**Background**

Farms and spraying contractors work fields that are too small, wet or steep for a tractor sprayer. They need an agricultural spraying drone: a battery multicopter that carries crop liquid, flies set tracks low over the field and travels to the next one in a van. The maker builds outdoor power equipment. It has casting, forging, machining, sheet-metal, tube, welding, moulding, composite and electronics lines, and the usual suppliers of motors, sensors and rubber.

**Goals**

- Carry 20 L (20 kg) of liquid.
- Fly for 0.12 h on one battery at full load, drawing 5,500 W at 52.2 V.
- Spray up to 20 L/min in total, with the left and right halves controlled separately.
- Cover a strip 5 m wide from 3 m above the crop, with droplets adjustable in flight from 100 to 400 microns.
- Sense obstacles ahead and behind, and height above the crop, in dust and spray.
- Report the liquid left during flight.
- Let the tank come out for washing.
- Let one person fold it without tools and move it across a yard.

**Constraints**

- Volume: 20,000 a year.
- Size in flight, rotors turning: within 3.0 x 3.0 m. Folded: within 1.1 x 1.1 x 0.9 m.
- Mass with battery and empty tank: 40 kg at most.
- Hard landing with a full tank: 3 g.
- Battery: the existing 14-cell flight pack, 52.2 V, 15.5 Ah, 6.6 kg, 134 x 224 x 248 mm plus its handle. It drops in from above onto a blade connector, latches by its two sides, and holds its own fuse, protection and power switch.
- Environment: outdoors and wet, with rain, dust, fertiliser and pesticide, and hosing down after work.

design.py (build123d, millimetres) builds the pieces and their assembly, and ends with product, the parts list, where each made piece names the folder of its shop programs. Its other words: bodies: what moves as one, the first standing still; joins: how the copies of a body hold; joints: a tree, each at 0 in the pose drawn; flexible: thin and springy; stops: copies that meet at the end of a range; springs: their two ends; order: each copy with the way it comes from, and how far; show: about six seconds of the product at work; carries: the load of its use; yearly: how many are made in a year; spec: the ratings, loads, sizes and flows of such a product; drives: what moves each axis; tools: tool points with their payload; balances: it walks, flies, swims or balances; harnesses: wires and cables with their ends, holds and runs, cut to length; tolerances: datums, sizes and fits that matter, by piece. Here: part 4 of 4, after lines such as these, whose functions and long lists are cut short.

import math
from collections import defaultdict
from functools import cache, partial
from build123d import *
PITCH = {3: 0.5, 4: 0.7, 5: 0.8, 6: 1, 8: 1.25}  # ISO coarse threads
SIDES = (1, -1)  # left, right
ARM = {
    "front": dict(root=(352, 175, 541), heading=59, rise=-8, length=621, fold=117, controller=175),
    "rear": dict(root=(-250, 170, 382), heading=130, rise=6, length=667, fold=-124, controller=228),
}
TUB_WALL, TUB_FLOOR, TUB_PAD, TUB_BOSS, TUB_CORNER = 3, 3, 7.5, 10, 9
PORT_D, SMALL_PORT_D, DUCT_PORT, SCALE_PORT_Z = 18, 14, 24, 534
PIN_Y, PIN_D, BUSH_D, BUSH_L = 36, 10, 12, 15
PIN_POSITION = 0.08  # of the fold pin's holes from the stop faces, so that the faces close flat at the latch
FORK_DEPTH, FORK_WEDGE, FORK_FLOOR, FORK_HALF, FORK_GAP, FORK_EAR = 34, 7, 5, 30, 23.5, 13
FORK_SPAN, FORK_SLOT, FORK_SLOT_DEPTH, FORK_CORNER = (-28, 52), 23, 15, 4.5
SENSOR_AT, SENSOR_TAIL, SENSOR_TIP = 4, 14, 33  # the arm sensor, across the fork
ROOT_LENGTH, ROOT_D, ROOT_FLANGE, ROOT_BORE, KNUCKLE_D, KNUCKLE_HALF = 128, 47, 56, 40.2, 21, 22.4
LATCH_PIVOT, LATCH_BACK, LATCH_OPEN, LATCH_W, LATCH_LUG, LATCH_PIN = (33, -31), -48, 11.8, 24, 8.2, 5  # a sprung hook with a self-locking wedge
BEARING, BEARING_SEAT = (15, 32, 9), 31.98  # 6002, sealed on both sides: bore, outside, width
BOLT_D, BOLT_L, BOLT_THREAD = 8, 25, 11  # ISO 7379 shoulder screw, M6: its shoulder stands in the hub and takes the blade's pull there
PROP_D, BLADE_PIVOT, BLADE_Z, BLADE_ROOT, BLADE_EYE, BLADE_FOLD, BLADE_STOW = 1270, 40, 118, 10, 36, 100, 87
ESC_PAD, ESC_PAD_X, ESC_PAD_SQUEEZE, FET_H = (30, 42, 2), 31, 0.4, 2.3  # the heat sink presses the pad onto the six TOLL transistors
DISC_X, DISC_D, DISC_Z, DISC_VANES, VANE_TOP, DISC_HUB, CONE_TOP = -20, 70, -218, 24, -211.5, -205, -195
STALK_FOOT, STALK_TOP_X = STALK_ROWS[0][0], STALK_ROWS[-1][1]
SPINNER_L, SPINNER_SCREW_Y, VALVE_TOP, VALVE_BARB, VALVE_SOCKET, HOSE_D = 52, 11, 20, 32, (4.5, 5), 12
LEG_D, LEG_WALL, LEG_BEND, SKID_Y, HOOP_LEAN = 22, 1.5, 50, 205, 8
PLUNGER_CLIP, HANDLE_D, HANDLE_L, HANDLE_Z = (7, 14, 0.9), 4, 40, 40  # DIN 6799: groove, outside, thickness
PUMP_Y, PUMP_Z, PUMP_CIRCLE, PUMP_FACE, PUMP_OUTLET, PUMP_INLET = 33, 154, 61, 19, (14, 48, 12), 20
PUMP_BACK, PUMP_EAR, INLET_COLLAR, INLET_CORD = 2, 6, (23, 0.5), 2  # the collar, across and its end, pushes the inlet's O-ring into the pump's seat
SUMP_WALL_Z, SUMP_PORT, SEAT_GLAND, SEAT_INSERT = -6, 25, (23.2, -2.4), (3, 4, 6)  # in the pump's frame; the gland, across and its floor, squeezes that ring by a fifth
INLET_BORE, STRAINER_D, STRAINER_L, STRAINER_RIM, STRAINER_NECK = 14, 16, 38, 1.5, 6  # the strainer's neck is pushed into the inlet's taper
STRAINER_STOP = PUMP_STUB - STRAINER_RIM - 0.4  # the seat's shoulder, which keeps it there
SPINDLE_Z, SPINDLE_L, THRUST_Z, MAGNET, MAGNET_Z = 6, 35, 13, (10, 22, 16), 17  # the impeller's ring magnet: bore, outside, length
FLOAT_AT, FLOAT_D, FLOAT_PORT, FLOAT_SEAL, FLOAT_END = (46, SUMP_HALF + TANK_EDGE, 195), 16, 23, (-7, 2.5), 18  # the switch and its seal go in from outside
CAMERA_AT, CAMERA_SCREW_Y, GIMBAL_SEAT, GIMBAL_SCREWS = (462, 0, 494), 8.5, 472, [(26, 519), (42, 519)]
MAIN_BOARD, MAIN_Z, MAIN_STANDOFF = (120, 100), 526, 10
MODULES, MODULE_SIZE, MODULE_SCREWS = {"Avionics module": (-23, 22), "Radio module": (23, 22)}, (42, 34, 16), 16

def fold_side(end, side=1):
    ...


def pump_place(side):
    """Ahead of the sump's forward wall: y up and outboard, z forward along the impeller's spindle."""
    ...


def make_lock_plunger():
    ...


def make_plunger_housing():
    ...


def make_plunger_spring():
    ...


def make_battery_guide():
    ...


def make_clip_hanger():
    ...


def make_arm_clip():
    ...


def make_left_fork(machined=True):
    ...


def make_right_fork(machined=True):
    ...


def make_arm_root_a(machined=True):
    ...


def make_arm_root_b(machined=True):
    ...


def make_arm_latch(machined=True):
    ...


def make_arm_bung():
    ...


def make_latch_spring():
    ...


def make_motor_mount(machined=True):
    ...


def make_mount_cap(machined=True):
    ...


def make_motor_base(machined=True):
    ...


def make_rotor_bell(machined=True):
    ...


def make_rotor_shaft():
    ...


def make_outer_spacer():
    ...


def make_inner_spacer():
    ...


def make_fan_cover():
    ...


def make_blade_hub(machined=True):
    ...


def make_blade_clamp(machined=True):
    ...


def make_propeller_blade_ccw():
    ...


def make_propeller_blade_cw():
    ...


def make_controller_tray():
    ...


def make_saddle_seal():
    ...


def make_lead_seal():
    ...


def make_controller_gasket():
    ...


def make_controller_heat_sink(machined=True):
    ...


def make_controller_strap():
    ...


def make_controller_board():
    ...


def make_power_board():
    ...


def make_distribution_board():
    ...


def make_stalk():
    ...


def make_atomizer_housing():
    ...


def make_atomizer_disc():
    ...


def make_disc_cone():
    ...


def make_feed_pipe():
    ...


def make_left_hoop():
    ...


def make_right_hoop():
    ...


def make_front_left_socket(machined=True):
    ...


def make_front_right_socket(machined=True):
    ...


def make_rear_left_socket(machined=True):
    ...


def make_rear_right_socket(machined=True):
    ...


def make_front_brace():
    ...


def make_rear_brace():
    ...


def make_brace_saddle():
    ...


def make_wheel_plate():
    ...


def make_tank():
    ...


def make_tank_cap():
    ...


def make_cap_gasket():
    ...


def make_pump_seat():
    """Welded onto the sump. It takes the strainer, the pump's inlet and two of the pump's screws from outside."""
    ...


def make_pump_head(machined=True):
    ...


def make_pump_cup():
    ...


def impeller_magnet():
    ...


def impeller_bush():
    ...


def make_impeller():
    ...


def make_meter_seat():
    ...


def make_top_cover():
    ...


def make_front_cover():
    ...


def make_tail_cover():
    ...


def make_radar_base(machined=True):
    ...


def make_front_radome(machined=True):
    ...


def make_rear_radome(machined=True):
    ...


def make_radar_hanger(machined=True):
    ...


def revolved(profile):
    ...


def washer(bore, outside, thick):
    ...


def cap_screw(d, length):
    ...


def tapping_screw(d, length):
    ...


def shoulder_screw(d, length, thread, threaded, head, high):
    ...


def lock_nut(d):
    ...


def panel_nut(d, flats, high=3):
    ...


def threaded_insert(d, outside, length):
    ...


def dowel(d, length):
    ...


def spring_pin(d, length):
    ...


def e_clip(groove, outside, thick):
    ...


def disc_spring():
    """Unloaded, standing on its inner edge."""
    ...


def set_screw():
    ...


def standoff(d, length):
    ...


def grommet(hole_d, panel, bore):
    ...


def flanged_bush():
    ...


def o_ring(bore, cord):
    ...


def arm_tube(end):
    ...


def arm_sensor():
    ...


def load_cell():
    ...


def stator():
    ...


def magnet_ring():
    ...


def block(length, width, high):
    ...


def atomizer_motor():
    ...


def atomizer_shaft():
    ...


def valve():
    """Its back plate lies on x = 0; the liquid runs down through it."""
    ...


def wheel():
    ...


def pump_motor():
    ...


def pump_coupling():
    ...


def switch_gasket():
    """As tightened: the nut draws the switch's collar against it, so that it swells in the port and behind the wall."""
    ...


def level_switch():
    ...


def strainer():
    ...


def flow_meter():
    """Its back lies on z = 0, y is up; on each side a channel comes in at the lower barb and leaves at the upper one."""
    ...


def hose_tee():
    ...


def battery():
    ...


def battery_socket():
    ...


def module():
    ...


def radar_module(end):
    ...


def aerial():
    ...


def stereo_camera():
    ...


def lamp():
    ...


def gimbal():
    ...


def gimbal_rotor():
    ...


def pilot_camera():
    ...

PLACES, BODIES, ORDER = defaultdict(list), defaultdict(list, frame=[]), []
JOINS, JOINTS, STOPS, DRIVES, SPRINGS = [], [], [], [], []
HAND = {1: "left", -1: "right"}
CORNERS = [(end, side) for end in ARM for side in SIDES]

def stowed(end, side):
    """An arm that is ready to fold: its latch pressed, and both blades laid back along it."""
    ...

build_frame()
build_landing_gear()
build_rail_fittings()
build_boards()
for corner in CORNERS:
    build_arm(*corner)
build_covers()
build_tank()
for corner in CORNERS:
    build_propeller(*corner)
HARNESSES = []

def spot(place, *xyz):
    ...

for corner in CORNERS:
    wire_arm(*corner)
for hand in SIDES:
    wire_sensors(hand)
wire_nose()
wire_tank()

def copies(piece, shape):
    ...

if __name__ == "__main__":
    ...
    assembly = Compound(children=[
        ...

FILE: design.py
        *copies("Lock plunger", make_lock_plunger()),  # Lock plunger
        *copies("Plunger housing", make_plunger_housing()),  # Plunger housing
        *copies("Plunger spring", make_plunger_spring()),  # Plunger spring
        *copies("Battery guide", make_battery_guide()),  # Battery guide
        *copies("Clip hanger", make_clip_hanger()),  # Clip hanger
        *copies("Arm clip", make_arm_clip()),  # Arm clip
        *copies("Left fork", make_left_fork()),  # Left fork
        *copies("Right fork", make_right_fork()),  # Right fork
        *copies("Arm root A", make_arm_root_a()),  # Arm root A
        *copies("Arm root B", make_arm_root_b()),  # Arm root B
        *copies("Arm latch", make_arm_latch()),  # Arm latch
        *copies("Arm bung", make_arm_bung()),  # Arm bung
        *copies("Latch spring", make_latch_spring()),  # Latch spring
        *copies("Motor mount", make_motor_mount()),  # Motor mount
        *copies("Mount cap", make_mount_cap()),  # Mount cap
        *copies("Motor base", make_motor_base()),  # Motor base
        *copies("Rotor bell", make_rotor_bell()),  # Rotor bell
        *copies("Rotor shaft", make_rotor_shaft()),  # Rotor shaft
        *copies("Outer spacer", make_outer_spacer()),  # Outer spacer
        *copies("Inner spacer", make_inner_spacer()),  # Inner spacer
        *copies("Fan cover", make_fan_cover()),  # Fan cover
        *copies("Blade hub", make_blade_hub()),  # Blade hub
        *copies("Blade clamp", make_blade_clamp()),  # Blade clamp
        *copies("Propeller blade CCW", make_propeller_blade_ccw()),  # Propeller blade CCW
        *copies("Propeller blade CW", make_propeller_blade_cw()),  # Propeller blade CW
        *copies("Controller tray", make_controller_tray()),  # Controller tray
        *copies("Controller gasket", make_controller_gasket()),  # Controller gasket
        *copies("Saddle seal", make_saddle_seal()),  # Saddle seal
        *copies("Lead seal", make_lead_seal()),  # Lead seal
        *copies("Controller heat sink", make_controller_heat_sink()),  # Controller heat sink
        *copies("Controller strap", make_controller_strap()),  # Controller strap
        *copies("Controller board", make_controller_board()),  # Controller board
        *copies("Power board", make_power_board()),  # Power board
        *copies("Distribution board", make_distribution_board()),  # Distribution board
        *copies("Stalk", make_stalk()),  # Stalk
        *copies("Atomizer housing", make_atomizer_housing()),  # Atomizer housing
        *copies("Atomizer disc", make_atomizer_disc()),  # Atomizer disc
        *copies("Disc cone", make_disc_cone()),  # Disc cone
        *copies("Feed pipe", make_feed_pipe()),  # Feed pipe
        *copies("Left hoop", make_left_hoop()),  # Left hoop
        *copies("Right hoop", make_right_hoop()),  # Right hoop
        *copies("Front left socket", make_front_left_socket()),  # Front left socket
        *copies("Front right socket", make_front_right_socket()),  # Front right socket
        *copies("Rear left socket", make_rear_left_socket()),  # Rear left socket
        *copies("Rear right socket", make_rear_right_socket()),  # Rear right socket
        *copies("Front brace", make_front_brace()),  # Front brace
        *copies("Rear brace", make_rear_brace()),  # Rear brace
        *copies("Brace saddle", make_brace_saddle()),  # Brace saddle
        *copies("Wheel plate", make_wheel_plate()),  # Wheel plate
        *copies("Tank", make_tank()),  # Tank
        *copies("Tank cap", make_tank_cap()),  # Tank cap
        *copies("Cap gasket", make_cap_gasket()),  # Cap gasket
        *copies("Pump seat", make_pump_seat()),  # Pump seat
        *copies("Pump head", make_pump_head()),  # Pump head
        *copies("Pump cup", make_pump_cup()),  # Pump cup
        *copies("Impeller", make_impeller()),  # Impeller
        *copies("Meter seat", make_meter_seat()),  # Meter seat
        *copies("Top cover", make_top_cover()),  # Top cover
        *copies("Front cover", make_front_cover()),  # Front cover
        *copies("Tail cover", make_tail_cover()),  # Tail cover
        *copies("Radar base", make_radar_base()),  # Radar base
        *copies("Front radome", make_front_radome()),  # Front radome
        *copies("Rear radome", make_rear_radome()),  # Rear radome
        *copies("Radar hanger", make_radar_hanger()),  # Radar hanger
        *copies("Screw M3x8", cap_screw(3, 8)),  # Screw M3x8
        *copies("Screw M3x25", cap_screw(3, 25)),  # Screw M3x25
        *copies("Screw M4x10", cap_screw(4, 10)),  # Screw M4x10
        *copies("Screw M5x14", cap_screw(5, 14)),  # Screw M5x14
        *copies("Screw M5x20", cap_screw(5, 20)),  # Screw M5x20
        *copies("Screw M5x30", cap_screw(5, 30)),  # Screw M5x30
        *copies("Screw M5x35", cap_screw(5, 35)),  # Screw M5x35
        *copies("Screw M5x40", cap_screw(5, 40)),  # Screw M5x40
        *copies("Screw M6x14", cap_screw(6, 14)),  # Screw M6x14
        *copies("Screw M6x16", cap_screw(6, 16)),  # Screw M6x16
        *copies("Screw M6x45", cap_screw(6, 45)),  # Screw M6x45
        *copies("Tapping screw 2.9x9.5", tapping_screw(2.9, 9.5)),  # Tapping screw 2.9x9.5
        *copies("Tapping screw 3.5x16", tapping_screw(3.5, 16)),  # Tapping screw 3.5x16
        *copies("Tapping screw 4.2x16", tapping_screw(4.2, 16)),  # Tapping screw 4.2x16
        *copies("Tapping screw 4.2x38", tapping_screw(4.2, 38)),  # Tapping screw 4.2x38
        *copies("Seat insert", threaded_insert(*SEAT_INSERT)),  # Seat insert
        *copies("Lock nut M5", lock_nut(5)),  # Lock nut M5
        *copies("Lock nut M8", lock_nut(8)),  # Lock nut M8
        *copies("Set screw", set_screw()),  # Set screw
        *copies("Latch pin", spring_pin(LATCH_PIN, LATCH_W)),  # Latch pin
        *copies("Plunger handle", spring_pin(HANDLE_D, HANDLE_L)),  # Plunger handle
        *copies("Plunger clip", e_clip(*PLUNGER_CLIP)),  # Plunger clip
        *copies("Impeller spindle", dowel(4, SPINDLE_L)),  # Impeller spindle
        *copies("Fold pin", shoulder_screw(PIN_D, 2 * FORK_HALF, 8, 13, 16, 7)),  # Fold pin
        *copies("Blade bolt", shoulder_screw(BOLT_D, BOLT_L, 6, BOLT_THREAD, 13, 5.5)),  # Blade bolt
        *copies("Shaft retainer", washer(6.4, 20, 2.5)),  # Shaft retainer
        *copies("Sensor nut", panel_nut(8, 13)),  # Sensor nut
        *copies("Antenna nut", panel_nut(12, 16)),  # Antenna nut
        *copies("Power standoff", standoff(4, 60)),  # Power standoff
        *copies("Board standoff", standoff(3, MAIN_STANDOFF)),  # Board standoff
        *copies("Fold bush", flanged_bush()),  # Fold bush
        *copies("Friction washer", washer(8.2, 24, 1)),  # Friction washer
        *copies("Pressure washer", washer(8.4, 24, 2)),  # Pressure washer
        *copies("Disc spring", disc_spring()),  # Disc spring
        *copies("Sealing screw 2.9x25", tapping_screw(2.9, 25)),  # Sealing screw 2.9x25
        *copies("Thrust washer", washer(4.3, 9, 0.8)),  # Thrust washer
        *copies("Bearing outer ring", washer(21, *BEARING[1:])),  # Bearing outer ring
        *copies("Bearing inner ring", washer(BEARING[0], 20.4, BEARING[2])),  # Bearing inner ring
        *copies("Grommet", grommet(PORT_D, TUB_FLOOR, 10)),  # Grommet
        *copies("Small grommet", grommet(SMALL_PORT_D, TUB_FLOOR, 4.8)),  # Small grommet
        *copies("Front arm tube", arm_tube("front")),  # Front arm tube
        *copies("Rear arm tube", arm_tube("rear")),  # Rear arm tube
        *copies("Arm sensor", arm_sensor()),  # Arm sensor
        *copies("Motor stator", stator()),  # Motor stator
        *copies("Motor magnet ring", magnet_ring()),  # Motor magnet ring
        *copies("Thermal pad", block(*ESC_PAD)),  # Thermal pad
        *copies("Atomizer motor", atomizer_motor()),  # Atomizer motor
        *copies("Atomizer motor shaft", atomizer_shaft()),  # Atomizer motor shaft
        *copies("Spray valve", valve()),  # Spray valve
        *copies("Wheel", wheel()),  # Wheel
        *copies("Wheel sleeve", washer(5.3, 8, LEG_D)),  # Wheel sleeve
        *copies("Pump motor", pump_motor()),  # Pump motor
        *copies("Pump drive magnet", pump_coupling()),  # Pump drive magnet
        *copies("Impeller magnet", impeller_magnet()),  # Impeller magnet
        *copies("Impeller bush", impeller_bush()),  # Impeller bush
        *copies("Pump O ring", o_ring(44, 1.5)),  # Pump O ring
        *copies("Inlet gasket", o_ring(PUMP_INLET, INLET_CORD)),  # Inlet gasket
        *copies("Switch gasket", switch_gasket()),  # Switch gasket
        *copies("Switch nut", panel_nut(FLOAT_D, 27, 8)),  # Switch nut
        *copies("Vent valve", revolved([(0, -2), (9, -0.8), (9, 0), (3, 0), (3, 3), (3.8, 3), (1.5, 7), (0, 7)])),  # Vent valve
        *copies("Strainer", strainer()),  # Strainer
        *copies("Level switch", level_switch()),  # Level switch
        *copies("Flow meter", flow_meter()),  # Flow meter
        *copies("Hose tee", hose_tee()),  # Hose tee
        *copies("Load cell", load_cell()),  # Load cell
        *copies("Battery", battery()),  # Battery
        *copies("Battery socket", battery_socket()),  # Battery socket
        *copies("Avionics module", module()),  # Avionics module
        *copies("Radio module", module()),  # Radio module
        *copies("Front radar module", radar_module("front")),  # Front radar module
        *copies("Rear radar module", radar_module("rear")),  # Rear radar module
        *copies("RTK antenna", aerial()),  # RTK antenna
        *copies("Stereo camera", stereo_camera()),  # Stereo camera
        *copies("Lamp", lamp()),  # Lamp
        *copies("Gimbal motor", gimbal()),  # Gimbal motor
        *copies("Gimbal rotor", gimbal_rotor()),  # Gimbal rotor
        *copies("Pilot camera", pilot_camera()),  # Pilot camera
    ])


def made(folder, material, finish, **more):
    return {"folder": folder, "material": material, "finish": finish, **more}


def bought(name, material, finish, grams, threads=None):
    return {"bought": name, "material": material, "finish": finish, "grams": grams, **({"threads": threads} if threads else {})}


def stainless(name, **more):
    return {"bought": name, "material": STAINLESS, "finish": STAINLESS, **more}


def thread(male, d, pitch, start, end):
    return {"male": male, "d": d, "pitch": pitch, "from": list(start), "to": list(end)}


def standoff_threads(d, length):
    return [thread(True, d, PITCH[d], (0, 0, 0), (0, 0, -2 * d)), thread(False, d, PITCH[d], (0, 0, length), (0, 0, length - 2 * d - 1))]


def every(joint, value):
    return {f"{end} {HAND[side]} {joint}": value(end, side) for end, side in CORNERS}


def spraying(turns):
    return {**every("rotor", lambda end, side: -360 * turns * fold_side(end, side)), **every("atomizer", lambda *_: 720 * turns), "left pump": 720 * turns, "right pump": 720 * turns}


def parked(end, side):
    rotor = f"{end} {HAND[side]} rotor"
    return spraying(7)[rotor] + stowed(end, side)[rotor]


DIE_CAST, WROUGHT, NYLON, WETTED = "aluminium A380", "aluminium 6061-T6", "PA6-GF30", "PP-GF30"
STAINLESS, SPRING_STEEL = "stainless steel 304", "stainless spring steel 301"
BLACK, GRAPHITE, SILVER, ANODISED = "#222426 paint", "#45484d paint", "#b9bdc2 paint", "black anodised"
DARK, GREY, WHITE = "#26282b plastic", "#a4a9b0 plastic", "#f4f5f2 plastic"
ROTOR_MOTOR = "frameless brushless outrunner motor set, stator 100 x 28, 36 slots 42 poles, 59 KV, 52 V 4600 W, sensorless"
ROTOR_BEARING = "sealed deep groove ball bearing 6002-2RS, 15 x 32 x 9"
ATOMIZER_MOTOR = "sealed brushless motor 38 x 52 with built-in driver, 52 V 150 W, 12000 rpm"
PUMP_MOTOR = "brushless pump motor with built-in driver and magnet coupling, 52 V 140 W, 9000 rpm"
GIMBAL = "brushless gimbal motor 24 x 21 with driver and magnetic encoder, 12 V 2 W"
WHEEL = "transport wheel 65 x 20 with axle sleeve"
MODULE_THREADS = [thread(False, 3, 0.5, (s * MODULE_SCREWS, 0, 0), (s * MODULE_SCREWS, 0, 7)) for s in SIDES]

product = {
    "name": "Agricultural spraying drone (folding quadcopter, 20 L)",
    "yearly": 20000,
    "pieces": {
        "Front frame": made("front_frame", DIE_CAST, BLACK),
        "Rear frame": made("rear_frame", DIE_CAST, BLACK),
        "Side rail": made("side_rail", "aluminium 6063-T6", ANODISED),
        "Scale seat": made("scale_seat", DIE_CAST, BLACK),
        "Lock plunger": made("lock_plunger", STAINLESS, STAINLESS),
        "Plunger housing": made("plunger_housing", NYLON, DARK),
        "Plunger spring": made("plunger_spring", STAINLESS, STAINLESS),
        "Battery guide": made("battery_guide", NYLON, DARK),
        "Clip hanger": made("clip_hanger", NYLON, DARK),
        "Arm clip": made("arm_clip", "TPU", "black rubber"),
        "Left fork": made("left_fork", DIE_CAST, BLACK),
        "Right fork": made("right_fork", DIE_CAST, BLACK),
        "Arm root A": made("arm_root_a", DIE_CAST, BLACK),
        "Arm root B": made("arm_root_b", DIE_CAST, BLACK),
        "Arm latch": made("arm_latch", DIE_CAST, GRAPHITE),
        "Arm bung": made("arm_bung", "rubber EPDM", "black rubber"),
        "Latch spring": made("latch_spring", "stainless steel 304", STAINLESS),
        "Motor mount": made("motor_mount", DIE_CAST, BLACK),
        "Mount cap": made("mount_cap", DIE_CAST, BLACK),
        "Motor base": made("motor_base", DIE_CAST, BLACK),
        "Rotor bell": made("rotor_bell", DIE_CAST, SILVER),
        "Rotor shaft": made("rotor_shaft", "stainless steel 420", STAINLESS),
        "Outer spacer": made("outer_spacer", WROUGHT, "aluminium"),
        "Inner spacer": made("inner_spacer", WROUGHT, "aluminium"),
        "Fan cover": made("fan_cover", "ASA", "#d5d8dc plastic"),
        "Blade hub": made("blade_hub", DIE_CAST, GRAPHITE),
        "Blade clamp": made("blade_clamp", DIE_CAST, GRAPHITE),
        "Propeller blade CCW": made("propeller_blade_ccw", NYLON, "#4a4d52 plastic"),
        "Propeller blade CW": made("propeller_blade_cw", NYLON, "#4a4d52 plastic"),
        "Controller tray": made("controller_tray", NYLON, DARK),
        "Controller gasket": made("controller_gasket", "foam", "black foam"),
        "Saddle seal": made("saddle_seal", "silicone", "black rubber"),
        "Lead seal": made("lead_seal", "silicone", "black rubber"),
        "Controller heat sink": made("controller_heat_sink", DIE_CAST, SILVER),
        "Controller strap": made("controller_strap", NYLON, DARK),
        "Controller board": made("controller_board", "FR4", "green"),
        "Power board": made("power_board", "FR4", "green"),
        "Distribution board": made("distribution_board", "FR4", "green"),
        "Stalk": made("stalk", NYLON, DARK),
        "Atomizer housing": made("atomizer_housing", WETTED, DARK),
        "Atomizer disc": made("atomizer_disc", WETTED, DARK),
        "Disc cone": made("disc_cone", WETTED, DARK),
        "Feed pipe": made("feed_pipe", "stainless steel 316", "white paint"),
        "Left hoop": made("left_hoop", WROUGHT, ANODISED),
        "Right hoop": made("right_hoop", WROUGHT, ANODISED),
        "Front left socket": made("front_left_socket", DIE_CAST, BLACK),
        "Front right socket": made("front_right_socket", DIE_CAST, BLACK),
        "Rear left socket": made("rear_left_socket", DIE_CAST, BLACK),
        "Rear right socket": made("rear_right_socket", DIE_CAST, BLACK),
        "Front brace": made("front_brace", WROUGHT, ANODISED),
        "Rear brace": made("rear_brace", WROUGHT, ANODISED),
        "Brace saddle": made("brace_saddle", NYLON, DARK),
        "Wheel plate": made("wheel_plate", "aluminium 5052-H32", ANODISED),
        "Tank": made("tank", "HDPE", WHITE),
        "Tank cap": made("tank_cap", "PP", GREY),
        "Cap gasket": made("cap_gasket", "foam", "black foam"),
        "Pump seat": made("pump_seat", "HDPE", WHITE),
        "Pump head": made("pump_head", WETTED, DARK),
        "Pump cup": made("pump_cup", WETTED, DARK),
        "Impeller": made("impeller", WETTED, WHITE),
        "Meter seat": made("meter_seat", "HDPE", WHITE),
        "Top cover": made("top_cover", "ASA", GREY),
        "Front cover": made("front_cover", "ASA", GREY),
        "Tail cover": made("tail_cover", "ASA", GREY),
        "Radar base": made("radar_base", DIE_CAST, GRAPHITE),
        "Front radome": made("front_radome", "ASA", "#8b9099 plastic"),
        "Rear radome": made("rear_radome", "ASA", "#8b9099 plastic"),
        "Radar hanger": made("radar_hanger", DIE_CAST, BLACK),
        "Screw M3x8": stainless("ISO4762 M3x8"),
        "Screw M3x25": stainless("ISO4762 M3x25 with nylon patch"),
        "Screw M4x10": stainless("ISO4762 M4x10 with nylon patch"),
        "Screw M5x14": stainless("ISO4762 M5x14"),
        "Screw M5x20": stainless("ISO4762 M5x20"),
        "Screw M5x30": stainless("ISO4762 M5x30"),
        "Screw M5x35": stainless("ISO4762 M5x35"),
        "Screw M5x40": stainless("ISO4762 M5x40"),
        "Screw M6x14": stainless("ISO4762 M6x14 with thread lock patch"),
        "Screw M6x16": stainless("ISO4762 M6x16"),
        "Screw M6x45": stainless("ISO4762 M6x45"),
        "Tapping screw 2.9x9.5": stainless("TAPPING 2.9x9.5"),
        "Tapping screw 3.5x16": stainless("TAPPING 3.5x16"),
        "Tapping screw 4.2x16": stainless("TAPPING 4.2x16"),
        "Tapping screw 4.2x38": stainless("TAPPING 4.2x38"),
        "Seat insert": stainless("INSERT M3x6"),
        "Lock nut M5": stainless("ISO7040 M5"),
        "Lock nut M8": stainless("ISO7040 M8"),
        "Set screw": stainless("ISO4026 M5x6"),
        "Latch pin": bought("slotted spring pin ISO 8752 5 x 24, heavy duty", SPRING_STEEL, STAINLESS, 2.2),
        "Plunger handle": bought("slotted spring pin ISO 8752 4 x 40, heavy duty", SPRING_STEEL, STAINLESS, 2.5),
        "Plunger clip": {"bought": "DIN6799 7", "material": SPRING_STEEL, "finish": STAINLESS, "flexible": True},
        "Impeller spindle": stainless("ISO2338 4x35"),
        "Fold pin": stainless("shoulder screw 10 x 60, M8, ISO 7379", threads=[thread(True, 8, 1.25, (0, 0, -60), (0, 0, -73))]),
        "Blade bolt": stainless("shoulder screw 8 x 25, M6, ISO 7379, with thread lock patch", threads=[thread(True, 6, 1, (0, 0, -BOLT_L), (0, 0, -BOLT_L - BOLT_THREAD))]),
        "Shaft retainer": stainless("thick washer 6.4 x 20 x 2.5"),
        "Sensor nut": stainless("panel nut M8 x 1", threads=[thread(False, 8, 1, (0, 0, 0), (0, 0, 3))]),
        "Antenna nut": stainless("panel nut M12 x 1", threads=[thread(False, 12, 1, (0, 0, 0), (0, 0, 3))]),
        "Power standoff": bought("hexagon standoff M4 x 60, male-female", "aluminium", "aluminium", 7, standoff_threads(4, 60)),
        "Board standoff": bought("hexagon standoff M3 x 10, male-female", "aluminium", "aluminium", 0.7, standoff_threads(3, MAIN_STANDOFF)),
        "Fold bush": bought("flanged plain bush 10 x 12 x 15, flange 18, plastic", "acetal (POM)", "grey plastic", 1),
        "Friction washer": bought("PTFE washer 8.2 x 24 x 1", "PTFE", WHITE, 0.9),
        "Pressure washer": stainless("large washer ISO 7093 M8, 24 x 2"),
        "Disc spring": {**bought("disc spring DIN 2093 B, 16 x 8.2 x 0.6, 410 N", SPRING_STEEL, STAINLESS, 0.7), "flexible": True},
        "Sealing screw 2.9x25": stainless("self-sealing pan head screw for plastics 2.9 x 25, with an O-ring under its head", threads=[thread(True, 2.9, -1.1, (0, 0, 0), (0, 0, -25))]),
        "Thrust washer": bought("alumina washer M4, 4.3 x 9 x 0.8, lapped", "alumina ceramic", "white", 0.15),
        "Impeller bush": bought("flanged plain bush 4 x 7 x 20, flange 10, carbon-graphite, for pumps", "carbon-graphite", "dark grey", 1),
        "Bearing outer ring": bought(ROTOR_BEARING, "steel", "steel", 21),
        "Bearing inner ring": bought(ROTOR_BEARING, "steel", "steel", 10),

        "Grommet": bought("rubber grommet, hole 18, bore 10", "rubber EPDM", "black rubber", 2),
        "Small grommet": bought("rubber grommet, hole 14, bore 4.8", "rubber EPDM", "black rubber", 1),
        "Front arm tube": bought("roll-wrapped carbon fibre tube 40 x 37, cut to 522, slotted and drilled", "carbon fibre", "#1c1d20 plastic", 147),
        "Rear arm tube": bought("roll-wrapped carbon fibre tube 40 x 37, cut to 568, slotted and drilled", "carbon fibre", "#1c1d20 plastic", 160),
        "Arm sensor": bought("inductive proximity sensor M8 x 1, 12 V, NPN, 2 mm range on all metals, JST GH socket", STAINLESS, STAINLESS, 12, [thread(True, 8, 1, (0, 0, -SENSOR_TAIL), (0, 0, SENSOR_TIP))]),
        "Motor stator": bought(ROTOR_MOTOR, "copper on silicon steel", "copper", 760),
        "Motor magnet ring": bought(ROTOR_MOTOR, "steel and NdFeB magnets, epoxy coated", "nickel", 350),
        "Thermal pad": bought("soft thermal pad 30 x 42 x 2, 6 W/mK, 40 Shore 00", "silicone", "grey rubber", 7),
        "Atomizer motor": bought(ATOMIZER_MOTOR, "aluminium", ANODISED, 170, [thread(False, 3, 0.5, (0, s * SPINNER_SCREW_Y, STALK_FOOT), (0, s * SPINNER_SCREW_Y, STALK_FOOT + 7)) for s in SIDES]),
        "Atomizer motor shaft": bought(ATOMIZER_MOTOR, STAINLESS, STAINLESS, 36, [thread(True, 5, 0.8, (0, 0, DISC_Z + 1), (0, 0, DISC_Z - 7.5))]),
        "Spray valve": bought("inline solenoid valve 2/2, DN7, 48 V 5 W, FKM seals", "PP", DARK, 55),
        "Wheel": bought(WHEEL, "PA6", "black plastic", 48),
        "Wheel sleeve": bought(WHEEL, STAINLESS, STAINLESS, 5),
        "Pump motor": bought(PUMP_MOTOR, "aluminium", ANODISED, 240),
        "Pump drive magnet": bought(PUMP_MOTOR, "steel and NdFeB magnets, epoxy coated", "nickel", 90),
        "Impeller magnet": bought(PUMP_MOTOR, "ferrite", "dark grey", 23),
        "Pump O ring": {"bought": "ORING 44x1.5", "material": "rubber FKM"},
        "Inlet gasket": {"bought": "ORING 20x2", "material": "rubber FKM"},
        "Switch gasket": bought("compression seal for an M16 float switch, hole 23, wall 1 to 4, FKM", "rubber FKM", "black rubber", 5),
        "Switch nut": bought("plastic nut M16 x 1.5, 27 across flats", "PP", DARK, 3, [thread(False, FLOAT_D, 1.5, (0, 0, 0), (0, 0, 8))]),
        "Vent valve": bought("umbrella vent valve 18 for a 6 mm hole", "silicone", "black rubber", 1),
        "Strainer": bought("thimble strainer 16 x 38, 50 mesh, with an FKM rim 2 thick", "PP", DARK, 3),
        "Level switch": bought("side-entry float switch M16 x 1.5, for fitting from outside", "PP", DARK, 10, [thread(True, FLOAT_D, 1.5, (0, 0, 0), (0, 0, FLOAT_END - 5))]),
        "Flow meter": bought("two-channel electromagnetic flow meter, 12 L/min each, 12 V, CAN", "PP", DARK, 150),
        "Hose tee": bought("barbed tee for 9 mm hose, with mounting tab", "PP", DARK, 7),
        "Load cell": bought("button load cell 50 kg, M6 stud, amplified, 5 V, M5 socket", STAINLESS, ANODISED, 35, [thread(True, 6, 1, (0, 0, 0), (0, 0, -6))]),
        "Battery": bought("lithium flight battery 14S, 52.2 V 15.5 Ah, with protection board, thermistor, fuse and power switch", "PC", "#6f737a plastic", 6600),
        "Battery socket": bought("blade battery connector 60 V 300 A, board mount", "PA6-GF30 V0", DARK, 130),
        "Avionics module": bought("flight controller module with IMU, barometer and dual RTK receiver, 5 V 2 W", "aluminium", ANODISED, 55, MODULE_THREADS),
        "Radio module": bought("radio link module 2.4 and 5.8 GHz with four antennas, 5 V 2 W", "PC", DARK, 40, MODULE_THREADS),
        "Front radar module": bought("phased-array radar module 24 GHz, forward, 52 V 8 W, CAN", "FR4", "green", 260),
        "Rear radar module": bought("phased-array radar module 24 GHz, rear and ground, 52 V 6 W, CAN", "FR4", "green", 170),
        "RTK antenna": bought("helical GNSS antenna, M12 stud", "ASA", GREY, 30, [thread(True, 12, 1, (0, 0, 0), (0, 0, -9))]),
        "Stereo camera": bought("stereo camera module, 12 V 2 W", "aluminium", ANODISED, 70),
        "Lamp": bought("LED spot lamp 12 V 2 W, sealed", "aluminium", "chrome", 18),
        "Gimbal motor": bought(GIMBAL, "aluminium", ANODISED, 26),
        "Gimbal rotor": bought(GIMBAL, "aluminium", ANODISED, 12),
        "Pilot camera": bought("wide-angle camera head that plugs onto a gimbal shaft, 12 V 1 W", "aluminium", ANODISED, 30, [thread(False, 5, 0.8, (-16, CAMERA_SCREW_Y, 0), (-3, CAMERA_SCREW_Y, 0))]),
    },
    "bodies": BODIES,
    "joins": JOINS,
    "joints": JOINTS,
    "stops": STOPS,
    "springs": SPRINGS,
    "drives": DRIVES,
    "tools": [{"on": "Tank-1", "at": [-30, 0, 470], "payload_kg": 20}],
    "balances": True,
    "harnesses": HARNESSES,
    "order": ORDER,
    "carries": [{"on": ["Tank-1"], "newtons": 196}],
    "tolerances": {  # datums: the stop face, the fold pin's hole, and the face that guides the knuckle
        **{f"{hand.title()} fork": {"datums": [[FORK_SPAN[0] + 3, 0, 0], [PIN_Y, FORK_HALF - 3, PIN_D / 2], [PIN_Y, FORK_GAP, PIN_D]],
                                    "features": [{"at": [PIN_Y, (FORK_HALF - 3) * s, PIN_D / 2], "size": "H7", "position": PIN_POSITION} for s in SIDES]} for hand in HAND.values()},
        **{f"Arm root {kind}": {"datums": [[0, 0, 0], [BUSH_D / 2, PIN_Y * s, BUSH_L], [KNUCKLE_D / 2 - 2, PIN_Y * s, KNUCKLE_HALF]],
                                "features": [{"at": [BUSH_D / 2, PIN_Y * s, BUSH_L], "size": "H7", "position": PIN_POSITION}]} for kind, s in (("A", 1), ("B", -1))},
    },
    "show": [
        {"move": {**spraying(2), "camera tilt": 50}, "seconds": 1.2},
        {"move": {**spraying(7), "camera tilt": 0}, "seconds": 1.8, "steady": True},
        {"move": {**every("rotor", parked), **every("blade 1", lambda *_: BLADE_STOW), **every("blade 2", lambda *_: -BLADE_STOW), **every("latch", lambda *_: LATCH_OPEN)}, "seconds": 1},
        *({"move": {f"{end} {hand} fold": abs(ARM[end]["fold"]) for hand in HAND.values()}, "seconds": 1.2} for end in ("rear", "front")),
    ],
    "spec": {"grams": 33400, "volts": 52.2, "watts": 5500, "run_hours": 0.12, "use": "outdoor, wet",
             "flows": [{"of": "water", "in": spot(pump_place(s), 0, 0, STRAINER_STOP - STRAINER_L / 2), "out": spot(pump_place(s) * Pos(PUMP_OUTLET), 0, -2, 0), "bore": 6} for s in SIDES]},
}
